We supply flying kit to mountain rescue and power line crews under contracts renewed every year. Crews judge us on how fast a crashed craft flies again. We need a 10-inch long-range FPV quadcopter, flown from a live picture, that can also carry a load out. Plan on 10,000 a year.

It has to lift 4 kg, which our crews strap underneath with 15 mm webbing. We want 5 minutes of hover with that load and 20 minutes without. Power comes from our own pack: six lithium cells, 22.2 V, 8 Ah, 1.2 kg, 150 x 50 x 70 mm, with an XT60 connector. Without the pack the craft should weigh no more than 1.2 kg. With the propellers in any position it must fit a space 650 mm square.

Our ground sets receive analogue video at 5.8 GHz, right-hand circular, and send control at 915 MHz. The picture should hold to 5 km over open ground. It must stay steady enough to read a number plate in the hover, and the pilot must be able to set the view for anything from level flight to 35 degrees nose down.

The craft works outdoors in dry weather, from -10 to 40 °C, and lands on dust and stones. A broken arm must be changed in the field within 15 minutes, with hexagon keys and no soldering.

The maker you would design for is a general product firm. It has moulding, casting, sheet metal, machining, routing, printing and board assembly in house or close by, with the usual suppliers of fasteners, springs, extrusions, wire parts, motors' components and finishes.

**Design reasoning**

**What 6.2 kg in the air asks for**

The craft may weigh 1.2 kg, but I aim for 1.0 kg. With the 1.2 kg pack and 4 kg of load that makes 6.2 kg, or 61 N, so each rotor carries 15 N in the loaded hover. To climb and fight gusts I want more than twice that, and I size for 40 N a rotor.

Three load cases follow:
- Each arm lifts 40 N at its motor.
- At full throttle with the load on, the craft pulls 160 N on 6.2 kg. The payload's straps then carry 160 × 4/6.2 = 103 N.
- At full throttle without the load, the pack presses down with 160 × 1.2/2.2 = 87 N.

**How far apart the rotors stand**

The propellers are 254 mm across. The 650 mm square would allow a motor diagonal of 560 mm. With the arm section chosen below, arms for that diagonal would swing at about 41 Hz. At 440 mm they swing at about 65 Hz, further from where the flight controller works. The motors then stand 311 mm apart, the sweep is 565 mm square, and neighbouring discs leave 57 mm between them. The 50 mm pack lies at propeller height, so it can slide fore and aft for trim without meeting a blade.

**A frame that comes apart at the arms**

A single routed frame plate would be lighter in screws, but one broken arm would scrap it. I use four loose arms clamped between two plates.

Arms aimed at the centre would fill the space under the electronics. Mine run at 38 degrees to the cross axis and butt in pairs on the centre line, 34 mm ahead of and behind the middle. That leaves room between the pairs for the payload webbing and for a key to the stack screws. The pointed root is symmetrical, so one arm serves all four corners.

Each arm is held by two M3 bolts from below. The inner one runs into a standoff and the outer one into a press nut. With both out and the motor unplugged, the arm slides out with its motor on.

**Arms and plates from sheet**

Arms and plates are routed from carbon-epoxy laminate of 55 GPa: 7 mm for the arms, 2.5 mm for the bottom plate, 3 mm for the middle and top plates. Routing needs no mould. The sheet is cut wet, to bind its dust, and its edges are sanded and sealed, so that they don't saw at the webbing and the leads. It conducts, so the boards stand clear of it on grommets, and the antennas stand behind the deck or above it.

The arm is 17 mm wide at its slimmest. There, 40 N × 124 mm over 17 × 7²/6 mm³ gives 36 MPa. I allow this sheet 120, because skew to its fibres it is much weaker than along them. Strength is therefore enough there, and stiffness decides. At the outer bolt's hole the arm takes up to 40 × 155/(17.9 × 7²/6) = 42 MPa, and the hole's edge two to three times that, so this spot has to be worked out before release. In phenolic laminate, at 7 GPa, the tip would rise 40 × 147³/(3 × 7,000 × 486) = about 12 mm at full thrust. With 0.15 kg at its end, such an arm swings at about 23 Hz, where the flight controller has to work. At 55 GPa the tip rises 40 × 147³/(3 × 55,000 × 486) = 1.6 mm, and the arm swings at 23 × √(55/7) = about 65 Hz.

The middle plate takes the arms' bending and runs aft as the tail deck. I estimate about 50 MPa in it, still to be tested. The top plate carries the pack on six 25 mm standoffs and, at the nose, two of 35 mm.

**Direct drive at 900 rpm per volt**

A geared motor would add teeth and a second set of bearings in the dust. A wide, flat outrunner turns the propeller directly. Its stator is 31 × 15 mm.

At 900 rpm/V the torque constant is 60/(2π × 900) = 0.0106 N m/A. Full throttle would take 65 A, a little of it for the motor's own losses, and give 0.67 N m at 14,221 rpm. The motor's plug stands 60 A, so the firmware holds each motor there, at 0.67 × 60/65 = 0.62 N m, for seconds only. Torque goes with thrust, so the loaded hover takes 0.67 × 15/40 = 0.25 N m, just inside the 0.26 that the motor can hold.

Two 6 × 12 × 4 bearings sit 17 mm apart, centre to centre, in a turned aluminium base. The air gap is 0.25 mm, so the stator seat and both bearing bores are held within 0.02 mm of each other. The cap is turned aluminium with six open windows for cooling air, and a mild steel ring closes the magnets' flux. At 40,000 shafts a year, cold heading with a rolled thread pays for its dies. The journal is then hardened and ground.

**Propellers in two hands**

Diagonal pairs turn alike, so that the torques cancel. The three-bladed propellers are moulded in PA6-GF30 with 127 mm pitch. That favours lift over speed: at 14,221 rpm the pitch speed is 14,221/60 × 0.127 = 30 m/s.

**Current, heat and the stack**

The loaded hover draws an estimated 62 A, and the unloaded hover 14 A. In the loaded hover the speed controller loses about 13 W. A laminate deck spreads little heat, so a finned aluminium heat sink stands under the board, with two soft pads against the transistors. At about 3 K/W, the board's upper face included, that is 39 K above the air, or 79 °C on a 40 °C day.

The flight controller sits above on rubber grommets. The stack screws end 3 mm below the top plate.

**Leads that let a motor go**

Three leads run from each motor in a flat PVC sleeve on the arm to a three-pole plug. The sleeve is slit along one side, so a motor comes off with its plug still on. The battery leads run under the top plate, through a tie, and round a rubber guard at the tail.

**Seeing and hearing at 5 km**

At 5 km the path loss at 5.8 GHz is about 122 dB. A 3 W transmitter (35 dBm) arrives at -87 dBm before antenna gain, so I take that size, in its own heat sink over a window in the deck.

The antenna is raked back 33 degrees, so it comes upright as the nose drops in cruise. It stands on a soft TPU mount that slides over the tail standoffs and also clips the control dipole. The camera pivots between two routed plates, and arc slots give it 0 to 40 degrees.

**Building and mending it**

1. The inner bolts stand up through the bottom plate, and the arms drop over them.
2. The middle plate follows with its nuts and transmitter, then the outer bolts and the standoffs.
3. Finished motors go on, then the heat sink, both boards, the tail mount, the camera and the top plate.
4. Rotors and propellers are balanced before they are fitted. Propellers go on last, after a test run without them.

**Check against the brief**

- Payload of 4 kg: thrust comes to 4 × 37 = 148 N on paper against 61 N, with each motor held to 60 A (below). That draws up to 240 A from the pack. Even the twice the weight that I want for gusts draws about 2^1.5 times the hover's 65 A (below), or 184 A. Whether thrust is met therefore hangs on what the XT60 stands, to be tested. The motors' lasting torque has almost nothing in hand in the loaded hover. With the craft at its full 1.2 kg, each rotor carries 15.7 N and takes 0.263 N m, over the 0.26 that the motor can hold, so the taller stators (below) must raise that too. The bottom plate takes 20 to 45 MPa in the hover, depending on how firmly its ends are held. At full throttle that grows by 148/61, to between 49 and 109 MPa. Phenolic laminate, for which I allow 50, would miss that; the carbon sheet, with its 120, passes at its full 2.5 mm. But its thickness varies by 0.25 mm each way, and at 2.25 mm it takes 109 × (2.5/2.25)² = 135 MPa: missed. The bottom plate must become 3 mm thick, which at its thinnest, 2.75 mm, takes 90.
- Hover time: 8 Ah × 0.8/62 A = 6 minutes loaded, and 27 minutes unloaded. With the craft at 1.2 kg the currents grow to 65 and 16 A, and the times fall to 5.9 and 24 minutes. To be tested.
- XT60: 62 A in the loaded hover against its lasting 60 A. Missed, and by more with the craft at its full 1.2 kg, which takes 62 × (6.4/6.2)^1.5 = 65 A. A taller stator, its height to be worked out, must waste less in the copper and save those 5 A. Whether it can within the mass left is to be tested on a sample motor. Full throttle would take 259 A through it, and 65 A through each motor's plug against its peak of 60. The firmware therefore holds each motor to 60 A, which leaves about 40 × 60/65 = 37 N a rotor and up to 240 A through the XT60 for a second or two. How much of that the XT60 stands is to be tested, and the firmware must then hold the pack to it. There is no fuse; the XT60 is the isolator.
- Mass of 1.2 kg: not yet shown. I aimed for 1.0 kg, but the parts as drawn add up to about 1.12: 0.52 kg of motors, 0.07 of propellers, 0.29 of arms and plates and 0.24 of all else. The legs, the thicker bottom plate and the taller stators have to share the other 0.08 kg, to be checked once they are drawn.
- 650 mm square: met, at 565 mm.
- Ground sets, pack and webbing: met, with 5.8 GHz right-hand circular video, 915 MHz control, an XT60 plug, 57 mm between the discs for the 50 mm pack, and windows of 16 x 20 mm for the webbing.
- Video at 5 km: to be tested, and the control link with it, because the carbon sheet conducts and can screen the antennas.
- Camera angle of 35 degrees: met, with 40.
- Steady picture: to be tested. Phenolic arms would miss it, at 23 Hz. The carbon arms swing at about 65 Hz, above where the flight controller works and below the 14,221/60 × √(5.4/40) = 87 turns a second of the rotors in the unloaded hover. The taller stators will lower the 65 Hz a little.
- Arm change in 15 minutes: two arm bolts and one plug, then four screws to move the motor to the new arm, which needs its own lead sleeve, to be tested. Thread lock takes hours to cure fully and would miss the 15 minutes, so the arm bolts and motor screws have a nylon patch instead, as the camera's have. A patch wears with use, so each spare arm comes with new bolts and screws.
- Dry weather and dust: to be tested. The bearings have shields only and the boards are open, so rain is excluded.
- -10 to 40 °C: the hot end is estimated above for the speed controller only; the motors and the transmitter at 40 °C, and the cold end, are to be tested.

Two more weak spots remain. The craft has no legs and rests on its bolt heads, so a strapped load touches down first. It can then tip over with its blades turning, so it needs four legs taller than the load. Their height and spread have to be worked out from what the crews carry, within what the taller stators and the thicker plate leave of the 0.08 kg in hand. The rotor's thrust reaches the lower bearing through a small O-ring, whose life is to be tested.

The model that follows doesn't yet have the legs, the taller stators or the 3 mm bottom plate. Its release waits for all three, for the stress at the arm's outer bolt hole to be worked out, and for the pack's current limit, which the test of the XT60 has to give.

design.py (build123d, millimetres) builds the pieces and their assembly, and ends with product, the parts list, where each made piece names the folder of its shop programs. Its other words: bodies: what moves as one, the first standing still; joins: how the copies of a body hold; joints: a tree, each at 0 in the pose drawn; holds_by: the pair that keeps a setting, or hand, or load; stops: copies that meet at the end of a range; cables: drawn only; order: each copy with the way it comes from, and how far; show: about six seconds of the product at work; yearly: how many are made in a year; spec: the ratings, loads, sizes and flows of such a product; drives: what moves each axis; tools: tool points with their payload; balances: it walks, flies, swims or balances; tolerances: datums, sizes and fits that matter, by piece. Part 1 of 2:

FILE: design.py
"""A 10-inch long-range FPV quadcopter. x to the right, y to the nose, z up; it rests on the heads of its arm bolts."""

import math

from build123d import *


# ---- Frame
LAMINATE = "carbon-epoxy laminate"
LAMINATE_SCATTER = 0.25  # a sheet's thickness varies by so much each way
DIAGONAL = 440
MOTOR_XY = DIAGONAL / 2 * math.cos(math.radians(45))
ARM_T, PLATE_T, BOTTOM_T, STACK_ROOM = 7, 3, 2.5, 25
ARM_ANGLE = 38  # from the cross axis; left and right arms meet on the centre line
ARM_LENGTH = MOTOR_XY / math.cos(math.radians(ARM_ANGLE))
ROOT_Y = MOTOR_XY - ARM_LENGTH * math.sin(math.radians(ARM_ANGLE))
ARM_HALF, ROOT_HALF = 8.5, 10.5
INNER_BOLT, OUTER_BOLT, CLAMP_END, BRIDGE_AT = 18, 42, 50, 28  # along the arm
PAD_OUTLINE = [(-25, ARM_HALF, 25), (-11.5, 12.5, 3), (-9, 16, 2.5), (-3, 16, 3), (1.5, 12.5, 2), (6, 16, 2.5), (11, 16, 2.5), (13.5, 11.5, 2), (21, 7.5, 14)]  # about the motor axis
PAD_NOSE, PAD_WINDOW = (28.5, 0, 4), [(22, 0, 1.6), (12.5, 6.5, 1.6), (12.5, -6.5, 1.6)]
MOTOR_PCD, MOTOR_RELIEF = 19, 10  # motor foot: 4 x M3 on a 19 mm circle
M3_CLEAR, M3_CLOSE, M2_CLEAR, PRESS_NUT_HOLE = 3.2, 3.1, 2.2, 4.2
M3_CORE, TAP_ROOM, BUTTON_HEAD = 2.5, 1.5, 1.65
PRESS_NUT_D, PRESS_NUT_H, PRESS_NUT_SHANK = 5.6, 1.5, 1.5  # broaching nut KF2-M3, for laminates
Z_BOTTOM = BUTTON_HEAD
Z_ARM = Z_BOTTOM + BOTTOM_T
Z_MIDDLE = Z_ARM + ARM_T
Z_DECK = Z_MIDDLE + PLATE_T
Z_TOP = Z_DECK + STACK_ROOM
Z_ROOF = Z_TOP + PLATE_T
STANDOFF_D, STANDOFF_THREAD, NOSE_ROOM = 6, 8.5, Z_TOP - Z_ARM
NOSE_POST, TAIL_POST, TAIL_Y = (17.5, 82), (14, -122), -130
WAIST, FORK_X, FORK_Y = 24, 10, -116
TIE_Y, TIE_X, TIE_SLOT = -109, 5.9, 2.4  # tie of the battery lead
GUARD_W, GUARD_L, GUARD_T = 9, 10, 1  # edge guard under that tie
RUBBER_T = 3  # the pack lies clear of the screw heads

# ---- Camera
CAMERA_W, CAMERA_Y, CAMERA_Z, LOCK_R = 19, 93, 21.5, 6  # micro camera: 19 mm wide, M2 side threads
TILT, TILT_RANGE = 20, (0, 40)
TAB_Y, FOOT_Y, TAB_L, TAB_H, TAB_PLAY, TAB_RELIEF = 73, 98, 8, 2.3, 0.25, 1.1
CHEEK_NIP = 0.05  # the camera plates stand proud of the standoffs, so the top plate clamps them
CHEEK_X, CAMERA_WASHER_T = (CAMERA_W + PLATE_T) / 2, 0.3

# ---- Motor, 3115 outrunner; heights from the arm's top
FOOT_H, FOOT_HUB, FOOT_FILLET, LOBE_R = 4, 16.4, 2.2, 3.2
SHOULDER_D, TUBE_D, TUBE_TOP, STEP_BORE = 15.6, 13.97, 22.5, 10.5
BEARING_BORE, BEARING_D, BEARING_W, INNER_RING_D, BALL_D, BALL_PCD, LOWER_BEARING = 6, 12, 4, 8, 1.6, 9, 1.5  # MR126ZZ
BEARING_SEAT, JOURNAL_D = BEARING_D - 0.01, BEARING_BORE - 0.01  # outer rings are pressed in; the shaft slides through the inner rings with 0.002 to 0.015 of play
STATOR_D, STATOR_H, STATOR_Z, STATOR_BORE, YOKE_D, SLOTS, STATOR_TOOTH, END_TURN = 31, 15, 6.5, 14, 18, 12, 3, 2
POLES, AIR_GAP, MAGNET_ANGLE, BOND = 14, 0.25, 19, 0.03
BELL_D, RING_BORE, RING_Z, RING_TOP, RING_PRESS = 37.5, 34.3, 4.5, 24, 0.05  # the ring's 1.6 mm wall keeps the magnets' flux under the steel's knee
TOOTH_W, TOOTH_H = 1.75, 1.5  # teeth of the cap, between the magnets
CAP_FLOOR, CAP_RECESS, RIM_TOP, RIM_BEVEL, SEAT_D, SEAT_Z, SEAT_H = 25, 32, 25, 1.8, 15, 29.7, 0.7
SPOKES, SPOKE_W, VENT_R, VENT_FLOOR = 6, 3, (8.5, 21), 24.8  # the windows run out over the rim
SHAFT_Z, SHAFT_TOP, COLLAR_D, CAP_SEAT_D, PROP_SHAFT_D, THREAD_Z = 0.7, 46, 7.8, 6.03, 5, 35  # propeller thread M5 x 0.8
SHAFT_STEP, SHAFT_TAP, WASHER_T, LEAD_IN = SEAT_Z - 0.3, 7, 0.8, 0.3
SHAFT_CONE, TIP_CHAMFER = 1, 0.6  # the step down to the propeller's spindle is the heading die's cone
LEAD_ROOT, LEAD_EXIT, LEAD_Z = 9.5, 21, 2.2

# ---- Propeller, 10 x 5 inch, three blades
PROP_R, PROP_PITCH, BLADES = 127, 127, 3
HUB_D, HUB_H, HUB_BORE, HUB_DRAFT = 15, 8.5, 5.02, 0.6
HUB_CORE_D, HUB_CORE_R, HUB_CORE_H = 2, 5, 5.5  # coring under the hub, to either side of the rib behind each root
EDGE_LAND, CAMBER = 0.8, 0.035
BLADE = [  # radius, leading edge, trailing edge, height of the leading edge, thickness, blade angle (None: from the pitch)
    (4, 6.1, -6.1, 6.1, 4.2, 22), (12, 7.7, -7.6, 7.6, 4.2, 25), (21, 8.6, -11.6, 9, 3.6, 24), (31, 8.7, -13.8, 9.8, 2.9, 23),
    (43, 8.2, -14, 9.6, 2.4, 21.5), (57, 7.5, -13.2, 9, 2, None), (74, 6.2, -11.7, 7.8, 1.7, None), (93, 3.6, -10.2, 6.6, 1.5, None),
    (108, 0.5, -9.2, 5.6, 1.3, None), (119, -2.6, -8.5, 4.9, 1.1, None), (PROP_R - 0.3, -5.6, -8, 4.3, 0.9, None)]

# ---- Leads and plugs
MOTOR_WIRE, BATTERY_WIRE, SIGNAL_WIRE, COAX = 2.9, 4.5, 0.9, 1.8  # 16, 12 and 28 AWG silicone; RG178
SLEEVE_W, SLEEVE_H, SLEEVE_WALL, SLEEVE_R, SLEEVE_FROM, SLEEVE_TO = 11, 5, 0.8, 1.2, 85, 159
SLEEVE_SLIT = 2.4  # along its aft side: the soft leads are pressed in, and pulled out, with their plug on
PLUG_W, PLUG_H, PLUG_HALF, PLUG_CAP = 19, 8, 9, 11  # MR60
PLUG_AT, PLUG_Z, PLUG_YAW, PLUG_TILT = 73, 17.2, 10, 10
XT60_AT, XT60_TILT, XT60_TURN, XT60_POLES, XT60_CAP = (6, -134, 53.5), 35, 15, 7.2, 7

# ---- Stack
STACK_PITCH, BOARD_T, BOARD_HOLE, GROMMET_D, GROMMET_H = 30.5, 1.6, 4, 6, 8  # 30.5 mm square, M3 grommets
ESC_W, ESC_NOSE, ESC_TAIL, FC_W, BOARD_R = 44, 27, -39, 39, 3
Z_GROMMET = Z_DECK + PRESS_NUT_H
Z_ESC = Z_GROMMET + (GROMMET_H - BOARD_T) / 2
GROMMET_NIP = 0.25  # the locknuts squeeze each of the three flanges above the speed controller, which holds it down with 11 N
SPACER_D, SPACER_T, Z_SPACER = 7, 0.5, Z_GROMMET + GROMMET_H - GROMMET_NIP  # between the grommets; it keeps the parts of the two boards apart
Z_UPPER_GROMMET = Z_SPACER + SPACER_T - GROMMET_NIP
Z_FC, Z_STACK_NUT = Z_UPPER_GROMMET + (GROMMET_H - BOARD_T) / 2, Z_UPPER_GROMMET + GROMMET_H - GROMMET_NIP
PHASE_X, PHASE_Y = 19.7, (2.9, 8.7, 21.5)
FET_X, FET_H = 12.3, 0.96  # the low transistors hang under the board in two rows
COOLING_PAD = (8, 23, 1)  # a pad under each row leads its heat into the heat sink
SINK_SIZE, SINK_H, SINK_BASE, SINK_HOLE = 48, 2.8, 1.2, 6.4
FINS, FIN_W, FIN_PITCH, FIN_R = 16, 1, 3, 0.4
BATTERY_PAD, BATTERY_HOLE = (5.3, -30), 3.7
CAPACITOR_D, CAPACITOR_L, CAPACITOR_AT, CAPACITOR_PITCH, CAPACITOR_PAD_Y, CAPACITOR_HOLE = 10, 20, (5.25, -42.5), 5, -37, 1
STACK_SOCKET_X, CAMERA_SOCKET_X, VIDEO_SOCKET_Y, RADIO_SOCKET_Y, SOCKET_Z = -4, 6.5, -4.5, 6, 1.5  # JST SH, 1 mm pitch

# ---- Radios and tail
VTX_SIZE, VTX_Y, VTX_PITCH, VTX_THREAD = (54, 30, 12), -85, 20, 8  # transmitter holes 20 mm square
RECEIVER_SIZE, RECEIVER_Y = (17, 11, 4), -110
SMA_AT, RAKE, SMA_PITCH, SMA_FLANGE, SMA_D = (-139, 28), 33, 12.2, (16, 5.7, 1.6), 6.35  # SMA two-hole flange, 1/4-36
ANTENNA_L, ANTENNA_NUT, HEAD_D, HEAD_L = 150, (4, 13), 15, 19
FERRULE_D, FERRULE_TOP, STALK_D = 5.4, 27, 3.6
STALK_KNEE, STALK_LEAN, STALK_BEND_R = 33, 5, 40
DIPOLE_Y, DIPOLE_H, DIPOLE_D, DIPOLE_BODY, DIPOLE_HALF, DIPOLE_RISE = -155, 3.8, 4.6, 24.5, 76, 4
CLIP_X, CLIP_W, CLIP_H, CLIP_WALL, CLIP_BARB, CLIP_PLAY, WHIP_SLOT = 23, 7, 7, 1.5, 0.45, 0.3, 2.4
STRUT_W, STRUT_H, STRUT_ROOTS, STRUT_SPREAD = 2.2, 4.2, (15.5, 10.5), 4
SOCKET_SCREW_L, SOCKET_PILOT, SOCKET_HOLE = 9.5, 1.7, 4.6
POST_SLEEVE_D, POST_BORE, MOUNT_H = 10, STANDOFF_D - 0.2, 24.8  # the soft sleeves stretch onto the standoffs
MOUNT_NOSE, MOUNT_FLARE, MOUNT_WALL = (9.5, -144), 23, 2.5  # its aft corner, and the angle of its cheeks
SHELF_FRONT, SHELF_T, COAX_WAY_W, COAX_NOTCH_H = -130.5, 6, 7, 4.5
DRAFT, SHUT_OFF = 1, 4

QUADRANTS = [(-1, 1), (1, 1), (1, -1), (-1, -1)]  # front left, front right, rear right, rear left


def on_arm(along, across=0):
    """A point of the front right arm, in plan."""
    c, s = math.cos(math.radians(ARM_ANGLE)), math.sin(math.radians(ARM_ANGLE))
    return along * c - across * s, ROOT_Y + along * s + across * c


def four(x, y):
    return [(sx * x, sy * y) for sx, sy in QUADRANTS]


def pair(x, y):
    return [(-x, y), (x, y)]


def both_sides(half):
    """The corners (x, y, radius) of a whole outline from those of its right half."""
    return half + [(-x, y, r) for x, y, r in half[::-1] if x]


def flipped(corners, sx=1, sy=1):
    return [(sx * x, sy * y, r) for x, y, r in corners]


def outline(corners):
    """A polygon of corners (x, y, radius), each rounded."""
    with BuildSketch() as sketch:
        Polygon(*[c[:2] for c in corners], align=None)
        for x, y, r in corners:
            if r:
                fillet(sketch.vertices().sort_by_distance((x, y, 0))[0], r)
    return sketch.sketch


def oblong(x0, y0, x1, y1, r):
    return [(x0, y0, r), (x1, y0, r), (x1, y1, r), (x0, y1, r)]


def section(points):
    """Half the section of a round piece, from points (radius, z)."""
    with BuildSketch(Plane.XZ) as sketch:
        Polygon(*points, align=None)
    return sketch.sketch


def ring(bore, d, z0, z1):
    return section([(bore / 2, z0), (d / 2, z0), (d / 2, z1), (bore / 2, z1)])


UP = (0, 0, 1)
ON_FLOOR = (Align.CENTER, Align.CENTER, Align.MIN)
STACK_HOLES = four(STACK_PITCH / 2, STACK_PITCH / 2)
INNER_BOLTS, OUTER_BOLTS = four(*on_arm(INNER_BOLT)), four(*on_arm(OUTER_BOLT))
VTX_HOLES = [(x, VTX_Y + y) for x, y in four(VTX_PITCH / 2, VTX_PITCH / 2)]
MOTOR_HOLES = four(*[MOTOR_PCD / 2 * math.cos(math.radians(45))] * 2)
ARM_BOLTS = [(INNER_BOLT, 0), (OUTER_BOLT, 0)]
PAD_HOLES = [(M3_CLEAR, [(ARM_LENGTH + x, y) for x, y in MOTOR_HOLES]), (MOTOR_RELIEF, [(ARM_LENGTH, 0)])]
CAPACITOR_HOLES = [(x + u, CAPACITOR_PAD_Y) for x, _ in pair(*CAPACITOR_AT) for u, _ in pair(CAPACITOR_PITCH / 2, 0)]
LOBE = [(WAIST, on_arm(0, -ROOT_HALF)[1] + (WAIST - on_arm(0, -ROOT_HALF)[0]) * math.tan(math.radians(ARM_ANGLE)), 24),
        (*on_arm(CLAMP_END, -ROOT_HALF), 4), (*on_arm(CLAMP_END, ROOT_HALF), 4)]  # over each arm's root
REAR_LOBE = flipped(LOBE[::-1], sy=-1)
BRIDGE = (*on_arm(BRIDGE_AT, ROOT_HALF), 12)  # the plates run straight across from lobe to lobe, over the butted roots


# ======== Frame

def make_arm():
    """One solid piece, along x from the centre line, its fibres lengthwise. It serves all four corners: one flank of its pointed root butts on the neighbour's."""
    mitre = math.tan(math.radians(ARM_ANGLE)) * ROOT_HALF
    side = [(mitre, ROOT_HALF, 1.5), (CLAMP_END + 2, ROOT_HALF, 30), (CLAMP_END + 22, ARM_HALF, 30), *[(ARM_LENGTH + u, v, r) for u, v, r in PAD_OUTLINE]]
    nose = (ARM_LENGTH + PAD_NOSE[0], *PAD_NOSE[1:])
    with BuildPart() as arm:
        extrude(outline([(0, 0, 1.5), *flipped(side, sy=-1), nose, *side[::-1]]), ARM_T, dir=UP)
        extrude(outline([(ARM_LENGTH + u, v, r) for u, v, r in PAD_WINDOW]), ARM_T, dir=UP, mode=Mode.SUBTRACT)
        for d, places in ((M3_CLOSE, ARM_BOLTS), *PAD_HOLES):
            with Locations(*places):
                Hole(d / 2)
    return arm.part


def tab_slots(*along):
    """Pairs of square-ended slots for the camera plates' tabs, with room for the cutter beside each corner.
    Their inner walls centre the camera; the outer ones leave room for the thickest sheet."""
    wide, long = PLATE_T + LAMINATE_SCATTER + TAB_PLAY, TAB_L + TAB_PLAY
    with BuildSketch() as slots:
        with Locations(*[place for y in along for place in pair(CHEEK_X + LAMINATE_SCATTER / 2, y)]):
            Rectangle(wide, long)
            with GridLocations(wide, long - 2 * TAB_RELIEF, 2, 2):
                Circle(TAB_RELIEF)
    return slots.sketch


def make_bottom_plate():
    """Under the arms' roots, and forward under the camera."""
    edge = [*flipped([BRIDGE], sy=-1), *REAR_LOBE, *LOBE, (20, on_arm(33.6, ROOT_HALF)[1], 2), (20, 72, 6), (24, 80, 6), (24, 88, 6), (17, 110, 5), (6, 110, 2), (0, 106, 4)]
    key_windows = [flipped(oblong(3, 3, 19, 23, 3), *quadrant) for quadrant in QUADRANTS]  # a key reaches the stack screws, and the payload's strap passes
    with BuildPart() as plate:
        extrude(outline(both_sides(edge)), BOTTOM_T, dir=UP)
        for window in (*key_windows, oblong(-11, 56, 11, 65, 3), oblong(-5.5, 69, 5.5, 100, 3)):
            extrude(outline(window), BOTTOM_T, dir=UP, mode=Mode.SUBTRACT)
        extrude(tab_slots(TAB_Y, FOOT_Y), BOTTOM_T, dir=UP, mode=Mode.SUBTRACT)
        with Locations(*INNER_BOLTS, *OUTER_BOLTS, *pair(*NOSE_POST)):
            Hole(M3_CLEAR / 2)
    return plate.part


def make_middle_plate():
    """Over the arms' roots, and back as the tail deck; a window lets air reach the transmitter."""
    edge = [(19, TAIL_Y, 5), (19, -on_arm(32.3, ROOT_HALF)[1], 2), *REAR_LOBE, *LOBE, BRIDGE]
    windows = [oblong(-6.5, VTX_Y - 16, 6.5, VTX_Y + 19, 3), oblong(-8, -126, 8, -118, 3)]
    with BuildPart() as plate:
        extrude(outline(both_sides(edge)), PLATE_T, dir=UP)
        for window in windows:
            extrude(outline(window), PLATE_T, dir=UP, mode=Mode.SUBTRACT)
        with Locations(*INNER_BOLTS, *VTX_HOLES, *pair(*TAIL_POST)):
            Hole(M3_CLEAR / 2)
        with Locations(*OUTER_BOLTS, *STACK_HOLES):
            Hole(PRESS_NUT_HOLE / 2)
    return plate.part


SIDE_WINDOW = [(3.5, 0, 1.5), (13, -15, 1.5), (13, 15, 1.5)]
END_WINDOW = [(0, 5, 1.5), (11, 23, 1.5), (-11, 23, 1.5)]
DECK_WINDOWS = [SIDE_WINDOW, flipped(SIDE_WINDOW, sx=-1), END_WINDOW, flipped(END_WINDOW, sy=-1)]
TAIL_SLOT, TAIL_SLOT_SIZE = (6, -73), (16, 4)


def make_top_plate():
    """Carries the pack, in a hard landing too."""
    edge = [(FORK_X, FORK_Y, 3), (FORK_X, TAIL_Y, 2), (18, TAIL_Y, 4), (19, -117, 5), (13, -108, 6), (13, -100, 15), (22, -60, 10), (22, -46, 8), (19.5, -36, 10),
            (19.5, 72, 6), (25.5, 82, 3), (20, 91, 4), (13, 91, 3), (8, 86, 4)]
    nose_window = [(2, 52, 1.5), (13.5, 56, 1.5), (13.5, 63, 1.5), (2, 63, 1.5)]
    windows = [*DECK_WINDOWS, nose_window, flipped(nose_window, sx=-1), [(0, 68, 1.5), (6, 80, 1.5), (-6, 80, 1.5)], [(0, 48, 1.5), (-8, 35, 1.5), (8, 35, 1.5)]]
    with BuildPart() as plate:
        extrude(outline(both_sides(edge)), PLATE_T, dir=UP)
        for window in windows:
            extrude(outline(window), PLATE_T, dir=UP, mode=Mode.SUBTRACT)
        extrude(tab_slots(TAB_Y), PLATE_T, dir=UP, mode=Mode.SUBTRACT)
        with BuildSketch():
            with Locations(*pair(*TAIL_SLOT)):
                SlotOverall(*TAIL_SLOT_SIZE, rotation=90)
            with Locations(*pair(TIE_X, TIE_Y)):
                SlotCenterToCenter(2.5, TIE_SLOT, rotation=90)
        extrude(amount=PLATE_T, mode=Mode.SUBTRACT)
        with Locations(*INNER_BOLTS, *pair(*NOSE_POST), *pair(*TAIL_POST)):
            Hole(M3_CLEAR / 2)
    return plate.part


def make_camera_plate():
    """Drawn flat about the camera's pivot, x to the nose."""
    low, high = Z_ARM - CAMERA_Z, Z_TOP + CHEEK_NIP - CAMERA_Z
    tabs = [(TAB_Y - CAMERA_Y, low, -1), (FOOT_Y - CAMERA_Y, low, -1), (TAB_Y - CAMERA_Y, high, 1)]
    with BuildPart() as plate:
        extrude(outline([(-28, low, 1), (15.5, low, 1), (19, 0, 10), (11, 12, 10), (-3, high, 6), (-28, high, 1)]), PLATE_T, dir=UP)
        extrude(outline([(-23, -11, 2), (-13, -7, 2), (-13, 7, 2), (-23, 11, 2)]), PLATE_T, dir=UP, mode=Mode.SUBTRACT)
        with BuildSketch():
            with Locations(*[(x, y + way * TAB_H / 2) for x, y, way in tabs]):
                Rectangle(TAB_L, TAB_H)
        extrude(amount=PLATE_T)
        with BuildSketch():
            with Locations(*[(x + side * (TAB_L / 2 + TAB_RELIEF), y) for x, y, way in tabs for side in (-1, 1)]):
                Circle(TAB_RELIEF)  # the tab's shoulder seats on the plate
            SlotArc(CenterArc((0, 0), LOCK_R, 180 + TILT_RANGE[0], TILT_RANGE[1] - TILT_RANGE[0], mode=Mode.PRIVATE), M2_CLEAR)
        extrude(amount=PLATE_T, mode=Mode.SUBTRACT)
        Hole(M2_CLEAR / 2)
    return plate.part


def standoff(length):
    """Its knurl is left plain."""
    with BuildPart() as post:
        Cylinder(STANDOFF_D / 2, length, align=ON_FLOOR)
        chamfer(post.edges().filter_by(GeomType.CIRCLE), LEAD_IN)
        with Locations(Plane.XY.offset(length), -Plane.XY):
            Hole(3 / 2, STANDOFF_THREAD)  # M3
    return post.part


def make_standoff():
    return standoff(STACK_ROOM)


def make_nose_standoff():
    return standoff(NOSE_ROOM)


def make_front_pad():
    with BuildPart() as pad:
        extrude(outline(both_sides([(18, -36, 4), (18, 31, 4)])), RUBBER_T, dir=UP)
        for window in DECK_WINDOWS:
            extrude(outline(window), RUBBER_T, dir=UP, mode=Mode.SUBTRACT)
    return pad.part


def make_rear_pad():
    with BuildPart() as pad:
        extrude(outline(both_sides([(11, -103, 3), (19.5, -62, 8), (19.5, -51, 3)])), RUBBER_T, dir=UP)
        with BuildSketch():
            with Locations(*pair(*TAIL_SLOT)):
                SlotOverall(*TAIL_SLOT_SIZE, rotation=90)
        extrude(amount=RUBBER_T, mode=Mode.SUBTRACT)
    return pad.part


SMA_PLANE = Plane((0, SMA_AT[0], SMA_AT[1]), x_dir=(1, 0, 0), z_dir=(0, -math.sin(math.radians(RAKE)), math.cos(math.radians(RAKE))))


SHELF = Plane(Pos(0, 0, -Z_DECK) * SMA_PLANE.location)
SOCKET_HOLES = [(0, SOCKET_HOLE, MOUNT_WALL), *[(x, SOCKET_PILOT, SHELF_T) for x, _ in pair(SMA_PITCH / 2, 0)]]  # place across, diameter, depth
SHELF_EDGE = Plane((0, SHELF_FRONT, 0), z_dir=(0, math.cos(math.radians(SHUT_OFF)), math.sin(math.radians(SHUT_OFF))))


def mount_plan(inset, front, r):
    """The wedge between the tail mount's cheeks, so far inside their outer faces."""
    (x, y), flare = MOUNT_NOSE, math.radians(MOUNT_FLARE)
    cheek = lambda at: x + (at - y) * math.tan(flare) - inset / math.cos(flare)
    return outline(both_sides([(cheek(y + inset), y + inset, r), (cheek(front), front, 0)]))


def mount_hollow():
    """Under the shelf, open below and ahead: the way of the two coaxial leads."""
    with BuildPart() as hollow:
        with BuildSketch():
            with Locations((0, MOUNT_NOSE[1] + MOUNT_WALL)):
                Rectangle(COAX_WAY_W, MOUNT_H, align=(Align.CENTER, Align.MIN))
        extrude(amount=MOUNT_H, taper=DRAFT)
        split(bisect_by=SHELF.offset(-MOUNT_WALL), keep=Keep.BOTTOM)
        with BuildPart():
            extrude(mount_plan(MOUNT_WALL, TAIL_POST[1], 1), MOUNT_H, taper=DRAFT)
            split(bisect_by=SHELF.offset(-SHELF_T), keep=Keep.BOTTOM)
        with BuildSketch():
            with Locations((0, MOUNT_NOSE[1] + MOUNT_WALL)):
                Rectangle(COAX_WAY_W + 1, 4 * MOUNT_WALL)
        extrude(amount=COAX_NOTCH_H, taper=SHUT_OFF)
        split(bisect_by=SHELF_EDGE, keep=Keep.BOTTOM)
    return hollow.part


def tail_mount_moulding():
    """Two sleeves, two cheeks that carry a raked shelf, and two pairs of struts that end in clips."""
    (px, py), jaw, sleeve = TAIL_POST, DIPOLE_D / 2, POST_SLEEVE_D / 2
    crest, seat_end = DIPOLE_H + math.sqrt(jaw ** 2 - (jaw - CLIP_BARB) ** 2), DIPOLE_BODY + CLIP_PLAY
    with BuildPart() as gap:  # between the cheeks: the way of the battery leads
        extrude(mount_plan(MOUNT_WALL, py, 1), MOUNT_H, taper=-DRAFT)
        split(bisect_by=SHELF_EDGE, keep=Keep.TOP)
    with BuildPart() as mount:
        extrude(mount_plan(0, py - 2.5, 2), MOUNT_H, taper=DRAFT)
        split(bisect_by=SHELF, keep=Keep.BOTTOM)
        for side in (-1, 1):
            for root, end in zip(STRUT_ROOTS, (CLIP_X + STRUT_SPREAD / 2, CLIP_X - STRUT_SPREAD / 2)):
                with BuildSketch():
                    SlotCenterPoint((side * (root + end) / 2, (py - 4 + DIPOLE_Y + 2) / 2), (side * root, py - 4), STRUT_W)
                extrude(amount=STRUT_H, taper=DRAFT)
        add([gap.part, mount_hollow()], mode=Mode.SUBTRACT)
        with Locations(*pair(px, py)):
            Cone(sleeve, sleeve - MOUNT_H * math.tan(math.radians(DRAFT)), MOUNT_H, rotation=(0, 0, 90), align=ON_FLOOR)
        for x, y in pair(CLIP_X, DIPOLE_Y):
            extrude(outline(oblong(x - CLIP_W / 2, y - jaw - CLIP_WALL, x + CLIP_W / 2, y + jaw + CLIP_WALL, 0)), CLIP_H, taper=DRAFT)
        with BuildSketch(Plane.YZ):
            with Locations((DIPOLE_Y, DIPOLE_H)):
                Circle(jaw)
            add(Pos(DIPOLE_Y, 0) * outline(both_sides([(jaw - CLIP_BARB, crest, 0), (jaw + 0.4, CLIP_H, 0)])))  # both lips are barbs, with a lead-in
        extrude(amount=seat_end, both=True, mode=Mode.SUBTRACT)
        with BuildSketch(Plane.YZ):
            add(Pos(DIPOLE_Y, 0) * outline(both_sides([(WHIP_SLOT / 2, DIPOLE_H - WHIP_SLOT / 2, 1), (WHIP_SLOT / 2 + 0.2, CLIP_H, 0)])))
        extrude(amount=CLIP_X + CLIP_W, both=True, mode=Mode.SUBTRACT)  # the whips pass the end stops
        with Locations(*[-Plane.XY.shift_origin((x, y, 0)) for x, y in pair(px, py)]):
            CounterSinkHole(POST_BORE / 2, POST_BORE / 2 + 0.5, counter_sink_angle=60)
    return mount.part


def make_tail_mount():
    """Slides over the tail standoffs; carries the antenna socket on its shelf and the dipole in its clips."""
    with BuildPart() as mount:
        add(tail_mount_moulding())
        for x, d, depth in SOCKET_HOLES:
            with Locations(SHELF.location * Pos(x, 0, 0)):
                Hole(d / 2, depth)
    return mount.part


# ======== Motor

def motor_foot():
    """Four lobes on the diagonals, with round gaps between them for the leads."""
    with BuildSketch() as foot:
        with PolarLocations(0, 2, 45, 180):
            SlotCenterToCenter(MOTOR_PCD, 2 * LOBE_R)
        Circle(FOOT_HUB / 2)
        fillet([v for v in foot.vertices() if abs(math.hypot(v.X, v.Y) - FOOT_HUB / 2) < 0.01 and abs(v.X * v.Y) > 1], FOOT_FILLET)
    return foot.sketch


def make_motor_base():
    seat, step, tube = BEARING_SEAT / 2, STEP_BORE / 2, TUBE_D / 2
    with BuildPart() as base:
        extrude(motor_foot(), FOOT_H)
        revolve(section([(0, FOOT_H), (SHOULDER_D / 2, FOOT_H), (SHOULDER_D / 2, STATOR_Z), (tube, STATOR_Z), (tube, TUBE_TOP - LEAD_IN), (tube - LEAD_IN, TUBE_TOP), (0, TUBE_TOP)]))
        revolve(section([(0, 0), (seat + LEAD_IN, 0), (seat, LEAD_IN), (seat, LOWER_BEARING + BEARING_W), (step, LOWER_BEARING + BEARING_W), (step, TUBE_TOP - BEARING_W),
                         (seat, TUBE_TOP - BEARING_W), (seat, TUBE_TOP - LEAD_IN), (seat + LEAD_IN, TUBE_TOP), (0, TUBE_TOP)]), mode=Mode.SUBTRACT)
        with BuildSketch():
            with Locations(*MOTOR_HOLES):
                Circle(3 / 2)  # M3
        extrude(amount=FOOT_H, mode=Mode.SUBTRACT)
    return base.part


def make_stator_core():
    with BuildPart() as core:
        with BuildSketch():
            Circle(STATOR_D / 2)
            Circle(STATOR_D / 2 - 1, mode=Mode.SUBTRACT)
            with PolarLocations(STATOR_D / 2, SLOTS, 180 / SLOTS):
                Rectangle(4, 1.8, mode=Mode.SUBTRACT)
            with PolarLocations((YOKE_D + STATOR_D) / 4 - 0.5, SLOTS):
                Rectangle((STATOR_D - YOKE_D) / 2, STATOR_TOOTH)
            Circle(YOKE_D / 2)
            Circle(STATOR_BORE / 2, mode=Mode.SUBTRACT)
        extrude(amount=STATOR_H)
    return core.part


def make_stator_winding():
    """Twelve coils and their links; z = 0 under the core."""
    inner, outer = YOKE_D / 2 + 0.2, STATOR_D / 2 - 1.5
    with BuildPart() as coil:
        for radius, wide in ((inner, 4.5), (outer, 6.6)):
            with BuildSketch(Plane.YZ.offset(radius)):
                with Locations((0, STATOR_H / 2)):
                    RectangleRounded(wide, STATOR_H + 2 * END_TURN, END_TURN)
        loft()
        with Locations((inner, 0, 0)):
            Box(STATOR_D, STATOR_TOOTH, STATOR_H, align=ON_FLOOR, mode=Mode.SUBTRACT)
    with BuildPart() as winding:
        with PolarLocations(0, SLOTS):
            add(coil.part)
        revolve(ring(2 * inner + 0.6, 2 * inner + 3, -END_TURN + 0.3, -0.5))
    return winding.part


def make_lead_exit():
    """The three coil ends, joined to the leads under heat-shrink; they leave toward -x. The boot lies between two lobes of the foot, and so clocks the stator."""
    with BuildPart() as boot:
        with BuildSketch(Plane.YZ.offset(-LEAD_ROOT)):
            with Locations((0, LEAD_Z)):
                SlotOverall(3 * MOTOR_WIRE + 0.8, MOTOR_WIRE + 0.5)
        extrude(amount=LEAD_ROOT - LEAD_EXIT)
        with Locations((-12.3, 0, LEAD_Z)):
            Box(2, 3, STATOR_Z - END_TURN - LEAD_Z, align=ON_FLOOR)
    return boot.part


def make_bearing_outer():
    """With its shields, and its row of balls as one ring."""
    with BuildPart() as part:
        revolve(ring(INNER_RING_D + 0.2, BEARING_D, 0, BEARING_W))
        chamfer(part.edges().filter_by(GeomType.CIRCLE).group_by(SortBy.RADIUS)[-1], 0.2)
        with Locations((0, 0, BEARING_W / 2)):
            Torus(BALL_PCD / 2, BALL_D / 2)
    return part.part


def make_bearing_inner():
    with BuildPart() as part:
        revolve(ring(BEARING_BORE, INNER_RING_D, 0, BEARING_W))
        with Locations((0, 0, BEARING_W / 2)):
            Torus(BALL_PCD / 2, BALL_D / 2 + 0.02, mode=Mode.SUBTRACT)  # raceway
    return part.part


def make_shaft():
    journal, seat, screw, step = JOURNAL_D / 2, CAP_SEAT_D / 2, PROP_SHAFT_D / 2, SHAFT_STEP
    with BuildPart() as shaft:
        revolve(section([(0, SHAFT_Z), (journal - LEAD_IN, SHAFT_Z), (journal, SHAFT_Z + LEAD_IN), (journal, TUBE_TOP), (COLLAR_D / 2, TUBE_TOP), (COLLAR_D / 2, CAP_FLOOR), (seat, CAP_FLOOR),
                         (seat, step - SHAFT_CONE), (screw, step), (screw, SHAFT_TOP - TIP_CHAMFER), (screw - TIP_CHAMFER, SHAFT_TOP), (0, SHAFT_TOP)]))
        with Locations(-Plane.XY.offset(SHAFT_Z)):
            Hole(3 / 2, SHAFT_TAP)  # M3
            Hole(M3_CORE / 2, SHAFT_TAP + TAP_ROOM)
    return shaft.part


def vent():
    """One window of the bell cap, about +x."""
    half = math.pi / SPOKES
    with BuildSketch() as window:
        apex = SPOKE_W / 2 / math.sin(half)
        Polygon((apex, 0), (apex + 20, -20 * math.tan(half)), (apex + 20, 20 * math.tan(half)), align=None)
        Circle(VENT_R[1], mode=Mode.INTERSECT)
        Circle(VENT_R[0], mode=Mode.SUBTRACT)
        fillet([v for v in window.vertices() if abs(v.Y) > 0.1], 1.6)
    return window.sketch


MAGNET_TOP, SPIGOT_D = STATOR_Z + STATOR_H, RING_BORE + RING_PRESS
CAP_Z = MAGNET_TOP - TOOTH_H
CROWN = [(BELL_D / 2, RIM_TOP), (BELL_D / 2 - RIM_BEVEL, RIM_TOP + RIM_BEVEL), (SEAT_D / 2 + SEAT_H, SEAT_Z - SEAT_H), (SEAT_D / 2, SEAT_Z)]


def make_bell_cap():
    """The ring is pressed onto its spigot; the magnets stop on the spigot's end, each between two teeth."""
    bore, rim, spigot, low = BEARING_BORE / 2, BELL_D / 2, SPIGOT_D / 2, CAP_Z
    with BuildPart() as cap:
        revolve(section([(bore, SEAT_Z), (bore, CAP_FLOOR + LEAD_IN), (bore + LEAD_IN, CAP_FLOOR), (CAP_RECESS / 2, CAP_FLOOR), (CAP_RECESS / 2, low), (spigot - LEAD_IN, low), (spigot, low + LEAD_IN),
                         (spigot, RING_TOP), (rim, RING_TOP), *CROWN]))
        with BuildSketch(Plane.XY.offset(low)):
            Circle(rim)
            with PolarLocations(spigot, POLES, 180 / POLES):
                Rectangle(rim, TOOTH_W, mode=Mode.SUBTRACT)
        extrude(amount=TOOTH_H, mode=Mode.SUBTRACT)
        for k in range(SPOKES):
            extrude(Pos(0, 0, VENT_FLOOR) * Rot(0, 0, 360 * k / SPOKES) * vent(), SEAT_Z, dir=UP, mode=Mode.SUBTRACT)
    return cap.part


def make_flux_ring():
    """Its skirt below the magnets takes the balancing putty."""
    with BuildPart() as part:
        revolve(ring(RING_BORE, BELL_D, RING_Z, RING_TOP))
        chamfer(part.edges().filter_by(GeomType.CIRCLE).group_by(SortBy.RADIUS)[-1].sort_by(Axis.Z)[0], LEAD_IN)
        chamfer(part.edges().filter_by(GeomType.CIRCLE).group_by(SortBy.RADIUS)[0].sort_by(Axis.Z)[-1], LEAD_IN)
    return part.part


def make_magnet():
    with BuildPart() as magnet:
        revolve(Rot(0, 0, -MAGNET_ANGLE / 2) * ring(STATOR_D + 2 * AIR_GAP, RING_BORE - 2 * BOND, 0, STATOR_H), revolution_arc=MAGNET_ANGLE)
    return magnet.part


# ======== Propeller

def camber_line(row, hand, shares=(0, 0.06, 0.2, 0.4, 0.6, 0.8, 1)):
    """Points (y, z, thickness) of a blade section, from leading to trailing edge. hand: 1 anticlockwise from above, -1 clockwise."""
    radius, leading, trailing, top, thick, angle = row
    slope = math.tan(math.radians(angle)) if angle else PROP_PITCH / (2 * math.pi * radius)
    chord = leading - trailing
    return [(hand * (leading - s * chord), top - s * chord * slope + 4 * CAMBER * chord * s * (1 - s), EDGE_LAND + (thick - EDGE_LAND) * 2.6 * math.sqrt(s) * (1 - s)) for s in shares]


def blade_section(row, hand):
    line = camber_line(row, hand)
    with BuildSketch(Plane.YZ.offset(row[0])) as sketch:
        with BuildLine():
            back = Spline([(y, z + t / 2) for y, z, t in line])
            face = Spline([(y, z - t / 2) for y, z, t in line])
            Line(back @ 0, face @ 0)
            Line(back @ 1, face @ 1)
        make_face()
    return sketch.sketch


def propeller(hand):
    hub, lean = HUB_D / 2, HUB_H / 2 * math.tan(math.radians(HUB_DRAFT))
    with BuildPart() as blade:
        loft([blade_section(row, hand) for row in BLADE])
    with BuildPart() as prop:
        revolve(Rot(0, 0, 180 / BLADES) * section([(0, 0), (hub, 0), (hub - 2 * lean, HUB_H), (0, HUB_H)]))
        with PolarLocations(0, BLADES):
            add(blade.part)
        Hole(HUB_BORE / 2)
        with PolarLocations(HUB_CORE_R, 2 * BLADES, 90 / BLADES):
            Cylinder(HUB_CORE_D / 2, HUB_CORE_H, align=ON_FLOOR, mode=Mode.SUBTRACT)
    return prop.part


def make_propeller_ccw():
    return propeller(1)


def make_propeller_cw():
    return propeller(-1)


# ======== Leads, plugs and boards

def sleeve_section():
    """A flat duct, slit along +y."""
    wide, high, inner = SLEEVE_W / 2, SLEEVE_H / 2, SLEEVE_R - SLEEVE_WALL
    upper = [(-wide, high, SLEEVE_R), (wide, high, SLEEVE_R), (wide, SLEEVE_SLIT / 2, 0), (wide - SLEEVE_WALL, SLEEVE_SLIT / 2, 0), (wide - SLEEVE_WALL, high - SLEEVE_WALL, inner),
             (SLEEVE_WALL - wide, high - SLEEVE_WALL, inner)]
    return upper + flipped(upper[::-1], sy=-1)


def make_lead_sleeve():
    with BuildPart() as sleeve:
        extrude(Plane.YZ * outline(sleeve_section()), SLEEVE_TO - SLEEVE_FROM, dir=(1, 0, 0))
    return sleeve.part


def make_motor_plug():
    """The shrouded half of an MR60, along +x from the mating face."""
    with BuildPart() as plug:
        with BuildSketch(Plane.YZ):
            RectangleRounded(PLUG_W, PLUG_H, 3)
        extrude(amount=PLUG_HALF)
        with BuildSketch(Plane.YZ):
            RectangleRounded(PLUG_W - 2, PLUG_H - 2, 2)
        extrude(amount=7, mode=Mode.SUBTRACT)
    return plug.part


def make_motor_socket():
    with BuildPart() as socket:
        with BuildSketch(Plane.YZ):
            RectangleRounded(PLUG_W, PLUG_H, 3)
        extrude(amount=-PLUG_HALF)
        with BuildSketch(Plane.YZ):
            RectangleRounded(PLUG_W - 2, PLUG_H - 2, 2)
        extrude(amount=7)
    return socket.part


def make_plug_cap():
    with BuildPart() as cap:
        for x, less in ((PLUG_HALF, 0), (PLUG_HALF + PLUG_CAP - 4, 0), (PLUG_HALF + PLUG_CAP, 1)):
            with BuildSketch(Plane.YZ.offset(x)):
                RectangleRounded(PLUG_W - 0.4 - 2.5 * less, PLUG_H - 0.4 - 1.4 * less, 2.8)
        loft(ruled=True)
        with BuildSketch(Plane.YZ.offset(PLUG_HALF)):
            SlotOverall(PLUG_W - 5, 4.2)
        extrude(amount=PLUG_CAP, mode=Mode.SUBTRACT)
    return cap.part


XT60_FACE = [(7.75, 4, 0.6), (-5, 4, 0.6), (-7.75, 1.5, 0.6), (-7.75, -1.5, 0.6), (-5, -4, 0.6), (7.75, -4, 0.6)]  # XT60: plus (red) at the square end, +x; minus (black) at the chamfered end


def make_battery_plug():
    """XT60, male; z = 0 at the end of its cap."""
    with BuildPart() as plug:
        extrude(Pos(0, 0, XT60_CAP) * outline(XT60_FACE), 16, dir=UP)
        extrude(Pos(0, 0, XT60_CAP + 8) * outline([(x * 0.89, y * 0.78, 0.3) for x, y, r in XT60_FACE]), 8, dir=UP, mode=Mode.SUBTRACT)
        with Locations(*pair(XT60_POLES / 2, 0)):
            Hole(3.5 / 2)
    return plug.part


def make_battery_pin():
    with BuildPart() as pin:
        with Locations((0, 0, XT60_CAP - 3)):
            Cylinder(3.5 / 2, 18, align=ON_FLOOR)
        fillet(pin.edges().sort_by(Axis.Z)[-1], 1)
    return pin.part


def make_battery_plug_cap():
    with BuildPart() as cap:
        for z, size in ((0, (13.4, 6.4)), (XT60_CAP, (15.1, 7.6))):
            with BuildSketch(Plane.XY.offset(z)):
                RectangleRounded(*size, 2.4)
        loft()
        with Locations(*pair(XT60_POLES / 2, 0)):
            Hole(BATTERY_WIRE / 2 + 0.15)
    return cap.part


def make_edge_guard():
    """Keeps the battery leads off the root of the top plate's fork, which lies at y = 0; z = 0 under the plate."""
    with BuildPart() as guard:
        with BuildSketch(Plane.YZ):
            add(outline([(-GUARD_T, -GUARD_T, 2), (GUARD_L, -GUARD_T, 0), (GUARD_L, PLATE_T + GUARD_T, 0), (-GUARD_T, PLATE_T + GUARD_T, 2)]))
            Rectangle(GUARD_L, PLATE_T, align=Align.MIN, mode=Mode.SUBTRACT)
        extrude(amount=GUARD_W / 2, both=True)
    return guard.part


def make_cable_tie():
    """Round the top plate's web, the edge guard and both battery leads; z = 0 on the guard."""
    wide, high = 2 * TIE_X - TIE_SLOT, PLATE_T + 2 * GUARD_T + BATTERY_WIRE + 0.2
    with BuildPart() as tie:
        with BuildSketch(Plane.XZ):
            with Locations((0, -high / 2)):
                RectangleRounded(wide + 2, high + 2, 1.3)
                RectangleRounded(wide, high, 0.3, mode=Mode.SUBTRACT)
        extrude(amount=1.25, both=True)
        with Locations((0, 0, -high - 2)):
            Box(4.5, 4.5, 3.5)
    return tie.part


def board(width, tail, nose, holes=()):
    with BuildPart() as part:
        extrude(outline(oblong(-width / 2, tail, width / 2, nose, BOARD_R)), BOARD_T, dir=UP)
        for d, places in ((BOARD_HOLE, STACK_HOLES), *holes):
            with Locations(*places):
                Hole(d / 2)
    return part.part


def make_speed_controller():
    return board(ESC_W, ESC_TAIL, ESC_NOSE, [(BATTERY_HOLE, pair(*BATTERY_PAD)), (CAPACITOR_HOLE, CAPACITOR_HOLES)])


def make_flight_controller():
    return board(FC_W, -FC_W / 2, FC_W / 2)


def heat_sink_section():
    """Flat on top; the fins hang down to the deck."""
    edge, root = SINK_SIZE / 2, SINK_H - SINK_BASE
    fins = [((k + 0.5) * FIN_PITCH + side * FIN_W / 2, z, FIN_R) for k in range(FINS // 2) for side, z in ((-1, root), (-1, 0), (1, 0), (1, root))]
    return outline(both_sides([*fins, (edge, root, FIN_R), (edge, SINK_H, FIN_R)]))


def make_heat_sink():
    """Under the speed controller, its fins along the line of flight; the four grommets locate it."""
    with BuildPart() as sink:
        extrude(Plane.XZ * heat_sink_section(), SINK_SIZE / 2, both=True)
        with Locations(*STACK_HOLES):
            Hole(SINK_HOLE / 2)
    return sink.part


def make_thermal_pad():
    """As squeezed, by 6%, between the heat sink and the backs of the transistors; the two pads push up with 4 to 9 N."""
    with BuildPart() as pad:
        Box(*COOLING_PAD[:2], Z_ESC - FET_H - Z_DECK - SINK_H, align=ON_FLOOR)
    return pad.part


def make_grommet():
    flange = (GROMMET_H - BOARD_T) / 2
    with BuildPart() as grommet:
        revolve(ring(3.1, GROMMET_D, 0, GROMMET_H))
        revolve(ring(BOARD_HOLE, GROMMET_D + 1, flange, flange + BOARD_T), mode=Mode.SUBTRACT)
    return grommet.part


def make_capacitor():
    """Lies on the deck along -y; its legs bend down through the speed controller. z = 0 on the deck."""
    axis, reach, arch, lead = CAPACITOR_D / 2, CAPACITOR_PAD_Y - CAPACITOR_AT[1], Z_ESC + BOARD_T + 1.2 - Z_DECK, 0.6
    with BuildPart() as can:
        with BuildSketch(Plane.XZ):
            with Locations((0, axis)):
                Circle(axis)
        extrude(amount=CAPACITOR_L)
        fillet(can.edges().filter_by(GeomType.CIRCLE), 0.8)
        for x in (-CAPACITOR_PITCH / 2, CAPACITOR_PITCH / 2):
            with BuildLine() as leg:
                FilletPolyline((x, -1, axis), (x, 1.2, axis), (x, 2.6, arch), (x, reach, arch), (x, reach, Z_ESC - Z_DECK - 0.8), radius=0.7)
            with BuildSketch(Plane((x, -1, axis), z_dir=(0, 1, 0))):
                Circle(lead / 2)
            sweep(path=leg.line)
    return can.part


# ======== Camera, radios and antennas

def make_camera():
    """Looks along +y; the pivot is the x axis."""
    with BuildPart() as camera:
        with Locations((0, -2.5, 0)):
            Box(CAMERA_W, 13, CAMERA_W)
        fillet(camera.edges().filter_by(Axis.Y), 2)
        revolve(Rot(-90, 0, 0) * section([(0, 4), (6, 4), (6, 10), (7, 11), (7, 17), (5.5, 17), (5, 16.2), (0, 17)]), Axis.Y)
        for side in (-1, 1):
            with Locations(*[Plane((side * CAMERA_W / 2, y, 0), z_dir=(side, 0, 0)) for y in (0, -LOCK_R)]):
                Hole(2 / 2, 4)  # M2
    return camera.part


def make_video_transmitter():
    wide, long, high = VTX_SIZE
    with BuildPart() as unit:
        with BuildSketch():
            RectangleRounded(wide, long, 2)
        extrude(amount=high)
        with Locations((0, 0, high)):
            with GridLocations(1, 3.2, 1, 8):
                Box(wide, 1.6, 4, mode=Mode.SUBTRACT)  # cooling fins
        with Locations(-Plane.XY):
            with Locations(*four(VTX_PITCH / 2, VTX_PITCH / 2)):
                Hole(3 / 2, VTX_THREAD)  # M3
    return unit.part


def make_receiver():
    with BuildPart() as unit:
        Box(*RECEIVER_SIZE, align=ON_FLOOR)
        fillet(unit.edges().filter_by(Axis.Y), 1.2)
    return unit.part


def make_antenna_socket():
    with BuildPart() as socket:
        with BuildSketch():
            SlotOverall(*SMA_FLANGE[:2])
        extrude(amount=SMA_FLANGE[2])
        revolve(section([(0, -7), (1.5, -7), (1.5, -3), (2.05, -3), (2.05, 0), (SMA_D / 2, 0.5), (SMA_D / 2, 9.5), (0, 9.5)]))
        with Locations(*pair(SMA_PITCH / 2, 0)):
            Hole(2.6 / 2)
    return socket.part


def make_antenna_nut():
    low, high = ANTENNA_NUT
    with BuildPart() as nut:
        with BuildSketch(Plane.XY.offset(low)):
            RegularPolygon(4, 6, major_radius=False)
        extrude(amount=6)
        revolve(section([(0, low), (3.9, low), (3.9, high - 0.6), (3.3, high), (0, high)]))
        revolve(ring(0, SMA_D, low, 9.5), mode=Mode.SUBTRACT)
    return nut.part


LEAN = Pos(0, 0, STALK_KNEE) * Rot(0, STALK_LEAN, 0) * Pos(0, 0, -STALK_KNEE)  # of all above the stalk's bend


def make_antenna_stalk():
    low, high, neck = ANTENNA_NUT[1], ANTENNA_L + ANTENNA_NUT[0] - HEAD_L, FERRULE_TOP + 3
    with BuildPart() as stalk:
        revolve(section([(0, low), (FERRULE_D / 2, low), (FERRULE_D / 2, FERRULE_TOP), (STALK_D / 2, neck), (0, neck)]))
        with BuildLine() as path:
            FilletPolyline((0, 0, neck), (0, 0, STALK_KNEE), (LEAN * Pos(0, 0, high)).position, radius=STALK_BEND_R)
        with BuildSketch(Plane.XY.offset(neck)):
            Circle(STALK_D / 2)
        sweep(path=path.line)
    return stalk.part


def make_antenna_head():
    top, r = ANTENNA_L + ANTENNA_NUT[0], HEAD_D / 2
    with BuildPart() as head:
        revolve(section([(0, top - HEAD_L), (2.6, top - HEAD_L), (r, top - HEAD_L + 6.5), (r, top - 2.5), (r - 2, top), (r - 2.4, top), (r - 2.4, top - 1), (0, top - 1)]))
        fillet(head.edges().filter_by(GeomType.CIRCLE).group_by(SortBy.RADIUS)[-1], 2)
        revolve(ring(HEAD_D - 0.5, HEAD_D + 1, top - 4.4, top - 4), mode=Mode.SUBTRACT)  # seam of its cap
    return head.part


def make_antenna_lid():
    top = ANTENNA_L + ANTENNA_NUT[0]
    with BuildPart() as lid:
        revolve(ring(0, HEAD_D - 4.8, top - 1, top))
    return lid.part


def make_dipole():
    """Along x; the soft whips rise a little from the moulded middle."""
    body, whip = DIPOLE_BODY, DIPOLE_HALF - DIPOLE_BODY
    with BuildPart() as dipole:
        Cylinder(DIPOLE_D / 2, 2 * body, rotation=(0, 90, 0))
        with Locations((0, 1, 0)):
            Box(8, 8, 6)
        fillet(dipole.edges().filter_by(GeomType.LINE).filter_by(lambda e: abs(e.length - 8) < 0.01).filter_by(Axis.X), 1.5)
        for side in (-1, 1):
            with Locations(Plane.YZ if side > 0 else -Plane.YZ):
                Cone(3.3, DIPOLE_D / 2, 10, align=ON_FLOOR)
                with Locations((0, 0, 13)):
                    Cylinder(DIPOLE_D / 2 + 0.3, 2, align=ON_FLOOR)  # end of its shrink sleeve
            with Locations(Location((side * (body - 1), 0, 0), (0, side * (90 - DIPOLE_RISE), 0))):
                Cylinder(0.8, whip, align=ON_FLOOR)
                with Locations((0, 0, whip - 14)):
                    Cylinder(1.2, 15, align=ON_FLOOR)
    return dipole.part


# ======== Standard parts

def screw(d, length, head):
    """head: its outline (radius, z); a hexagon socket is sunk in it."""
    tip, top = 0.12 * d, head[-1][1]
    with BuildPart() as part:
        revolve(section([(0, -length), (d / 2 - tip, -length), (d / 2, tip - length), (d / 2, 0), *head, (0, top)]))
        with BuildSketch(Plane.XY.offset(top)):
            RegularPolygon(head[-1][0] * 0.55 if head[-1][0] > 1.5 else 1, 6, major_radius=False)
        extrude(amount=-0.55 * top, mode=Mode.SUBTRACT)
    return part.part


def make_button_screw(length):
    return screw(3, length, [(2.85, 0), (2.85, 0.25), (2.6, 0.66), (2, 1.22), (1.25, BUTTON_HEAD)])


def make_cap_screw(d, length):
    r = {2: 1.9, 3: 2.75}[d]
    return screw(d, length, [(r, 0), (r, 0.9 * d), (r - 0.08 * d, d)])

def make_socket_screw():
    with BuildPart() as part:
        revolve(section([(0, -SOCKET_SCREW_L), (0.2, -SOCKET_SCREW_L), (1.1, 1.76 - SOCKET_SCREW_L), (1.1, 0), (2.1, 0), (2.1, 1.06), (1.4, 1.83), (0, 1.83)]))
        with Locations((0, 0, 1.83)):
            Box(2, 0.5, 1.6, mode=Mode.SUBTRACT)
            Box(0.5, 2, 1.6, mode=Mode.SUBTRACT)
    return part.part


def make_press_nut():
    """The knurl of its shank cuts its own splines in the hole; it is left plain."""
    shank, body = PRESS_NUT_HOLE / 2, PRESS_NUT_D / 2
    with BuildPart() as nut:
        revolve(section([(1.5, -PRESS_NUT_SHANK), (shank - LEAD_IN, -PRESS_NUT_SHANK), (shank, LEAD_IN - PRESS_NUT_SHANK), (shank, 0), (body, 0), (body, PRESS_NUT_H), (1.5, PRESS_NUT_H)]))
    return nut.part


def make_stack_nut():
    with BuildPart() as nut:
        with BuildSketch():
            RegularPolygon(5.5 / 2, 6, major_radius=False)
        extrude(amount=2.4)
        revolve(section([(0, 2.4), (2.6, 2.4), (2.2, 4), (0, 4)]))
        Hole(3 / 2)
    return nut.part


def make_propeller_nut():
    with BuildPart() as nut:
        with BuildSketch():
            RegularPolygon(8 / 2, 6, major_radius=False)
        extrude(amount=5.2)
        revolve(section([(0, 0), (5.9, 0), (5.9, 1), (3.8, 1.9), (3.8, 6.5), (3.2, 7.1), (0, 7.1)]))
        Hole(PROP_SHAFT_D / 2)
    return nut.part


def make_washer():
    with BuildPart() as washer:
        revolve(ring(M3_CLEAR, 9, 0, WASHER_T))
    return washer.part


def make_camera_washer():
    with BuildPart() as washer:
        revolve(ring(M2_CLEAR, 5, 0, CAMERA_WASHER_T))
    return washer.part


def make_stack_spacer():
    with BuildPart() as spacer:
        revolve(ring(M3_CLEAR, SPACER_D, 0, SPACER_T))
    return spacer.part


def make_o_ring():
    with BuildPart() as o_ring:
        Torus(3.5, 0.5)
    return o_ring.part


# ======== Places

def heading(sx, sy, angle):
    """An angle of the front right quarter, mirrored into another."""
    return math.degrees(math.atan2(sy * math.sin(math.radians(angle)), sx * math.cos(math.radians(angle))))


def plug_place(sx, sy):
    """The mating face of a motor plug, x toward the motor; its outer end lies over the arm."""
    x, y = on_arm(PLUG_AT)
    return Pos(sx * x, sy * y, PLUG_Z) * Rot(0, 0, heading(sx, sy, ARM_ANGLE + PLUG_YAW)) * Rot(0, PLUG_TILT, 0) * Pos(-PLUG_HALF - PLUG_CAP, 0, 0)


ROOTS = [Pos(0, sy * ROOT_Y, Z_MIDDLE) * Rot(0, 0, heading(sx, sy, ARM_ANGLE)) for sx, sy in QUADRANTS]  # on each arm's top, x along it
MOTORS = [root * Pos(ARM_LENGTH, 0, 0) for root in ROOTS]
ROTORS = [Pos(sx * MOTOR_XY, sy * MOTOR_XY, Z_MIDDLE) * Rot(0, 0, turn) for (sx, sy), turn in zip(QUADRANTS, (85, 94, 89, 92))]
PLUGS = [plug_place(*q) for q in QUADRANTS]
BEARINGS = [Pos(0, 0, LOWER_BEARING), Pos(0, 0, TUBE_TOP - BEARING_W)]
CAMERA = Pos(0, CAMERA_Y, CAMERA_Z) * Rot(TILT, 0, 0)
CAMERA_SCREWS = [CAMERA * Pos(side * (CHEEK_X + PLATE_T / 2), y, 0) * Rot(0, side * 90, 0) for y in (0, -LOCK_R) for side in (-1, 1)]
XT60 = Pos(*XT60_AT) * Rot(XT60_TILT, 0, 0) * Rot(0, 0, XT60_TURN)
SMA = SMA_PLANE.location
DOWN = Rot(180, 0, 0)

if __name__ == "__main__":
    arm, camera_plate, post, nose_post, sleeve = make_arm(), make_camera_plate(), make_standoff(), make_nose_standoff(), make_lead_sleeve()
    base, core, winding, outer_ring, inner_ring = make_motor_base(), make_stator_core(), make_stator_winding(), make_bearing_outer(), make_bearing_inner()
    lead_exit, camera_washer, capacitor = make_lead_exit(), make_camera_washer(), make_capacitor()
    shaft, cap, flux_ring, magnet, cw, ccw = make_shaft(), make_bell_cap(), make_flux_ring(), make_magnet(), make_propeller_cw(), make_propeller_ccw()
    plug, socket, plug_cap, pin, grommet, thermal_pad = make_motor_plug(), make_motor_socket(), make_plug_cap(), make_battery_pin(), make_grommet(), make_thermal_pad()
    m3 = {length: make_button_screw(length) for length in (10, 16, 20, 25)}
    rotor_screw, camera_screw, socket_screw = make_cap_screw(3, 6), make_cap_screw(2, 6), make_socket_screw()
    press_nut, stack_nut, spacer, prop_nut, washer, o_ring = make_press_nut(), make_stack_nut(), make_stack_spacer(), make_propeller_nut(), make_washer(), make_o_ring()
    assembly = Compound(children=[
        Pos(0, 0, Z_BOTTOM) * make_bottom_plate(),  # Bottom plate-1
        *[root * Pos(0, 0, -ARM_T) * arm for root in ROOTS],  # Arm
        Pos(0, 0, Z_MIDDLE) * make_middle_plate(),  # Middle plate-1
        Pos(0, 0, Z_TOP) * make_top_plate(),  # Top plate-1
        *[Pos(x, y, Z_DECK) * press_nut for x, y in OUTER_BOLTS + STACK_HOLES],  # Press nut
        *[Pos(x, y, Z_BOTTOM) * DOWN * m3[16] for x, y in OUTER_BOLTS],  # Outer arm bolt, nylon patch
        *[Pos(x, y, Z_BOTTOM) * DOWN * m3[20] for x, y in INNER_BOLTS],  # Inner arm bolt, nylon patch
        *[Pos(x, y, Z_DECK) * post for x, y in INNER_BOLTS + pair(*TAIL_POST)],  # Standoff
        *[Pos(x, y, Z_ARM) * nose_post for x, y in pair(*NOSE_POST)],  # Nose standoff
        *[Pos(x, y, Z_BOTTOM) * DOWN * m3[10] for x, y in pair(*NOSE_POST)],  # Plate screw, thread lock
        *[Pos(x, y, Z_MIDDLE) * DOWN * m3[10] for x, y in pair(*TAIL_POST)],  # Plate screw, thread lock
        *[Pos(x, y, Z_ROOF) * m3[10] for x, y in INNER_BOLTS + pair(*NOSE_POST) + pair(*TAIL_POST)],  # Plate screw, thread lock
        Pos(0, 0, Z_ROOF) * make_front_pad(),  # Front battery pad-1
        Pos(0, 0, Z_ROOF) * make_rear_pad(),  # Rear battery pad-1
        *[at * base for at in MOTORS],  # Motor base
        *[at * Pos(x, y, -ARM_T) * DOWN * m3[10] for at in MOTORS for x, y in MOTOR_HOLES],  # Motor screw, nylon patch
        *[at * Pos(0, 0, STATOR_Z) * core for at in MOTORS],  # Stator core
        *[at * Pos(0, 0, STATOR_Z) * winding for at in MOTORS],  # Stator winding
        *[at * lead_exit for at in MOTORS],  # Stator lead exit
        *[at * seat * outer_ring for at in MOTORS for seat in BEARINGS],  # Bearing outer ring
        *[at * seat * inner_ring for at in ROTORS for seat in BEARINGS],  # Bearing inner ring
        *[at * shaft for at in ROTORS],  # Motor shaft
        *[at * cap for at in ROTORS],  # Bell cap
        *[at * flux_ring for at in ROTORS],  # Rotor flux ring
        *[at * Rot(0, 0, 360 * k / POLES) * Pos(0, 0, STATOR_Z) * magnet for at in ROTORS for k in range(POLES)],  # Rotor magnet
        *[at * Pos(0, 0, (SHAFT_Z + LOWER_BEARING) / 2) * o_ring for at in ROTORS],  # Preload O-ring
        *[at * Pos(0, 0, SHAFT_Z - WASHER_T) * washer for at in ROTORS],  # Rotor washer
        *[at * Pos(0, 0, SHAFT_Z - WASHER_T) * DOWN * rotor_screw for at in ROTORS],  # Rotor screw, thread lock
        *[at * Pos(0, 0, SEAT_Z) * cw for at in ROTORS[0::2]],  # Propeller CW
        *[at * Pos(0, 0, SEAT_Z) * ccw for at in ROTORS[1::2]],  # Propeller CCW
        *[at * Pos(0, 0, SEAT_Z + HUB_H) * prop_nut for at in ROTORS],  # Propeller nut
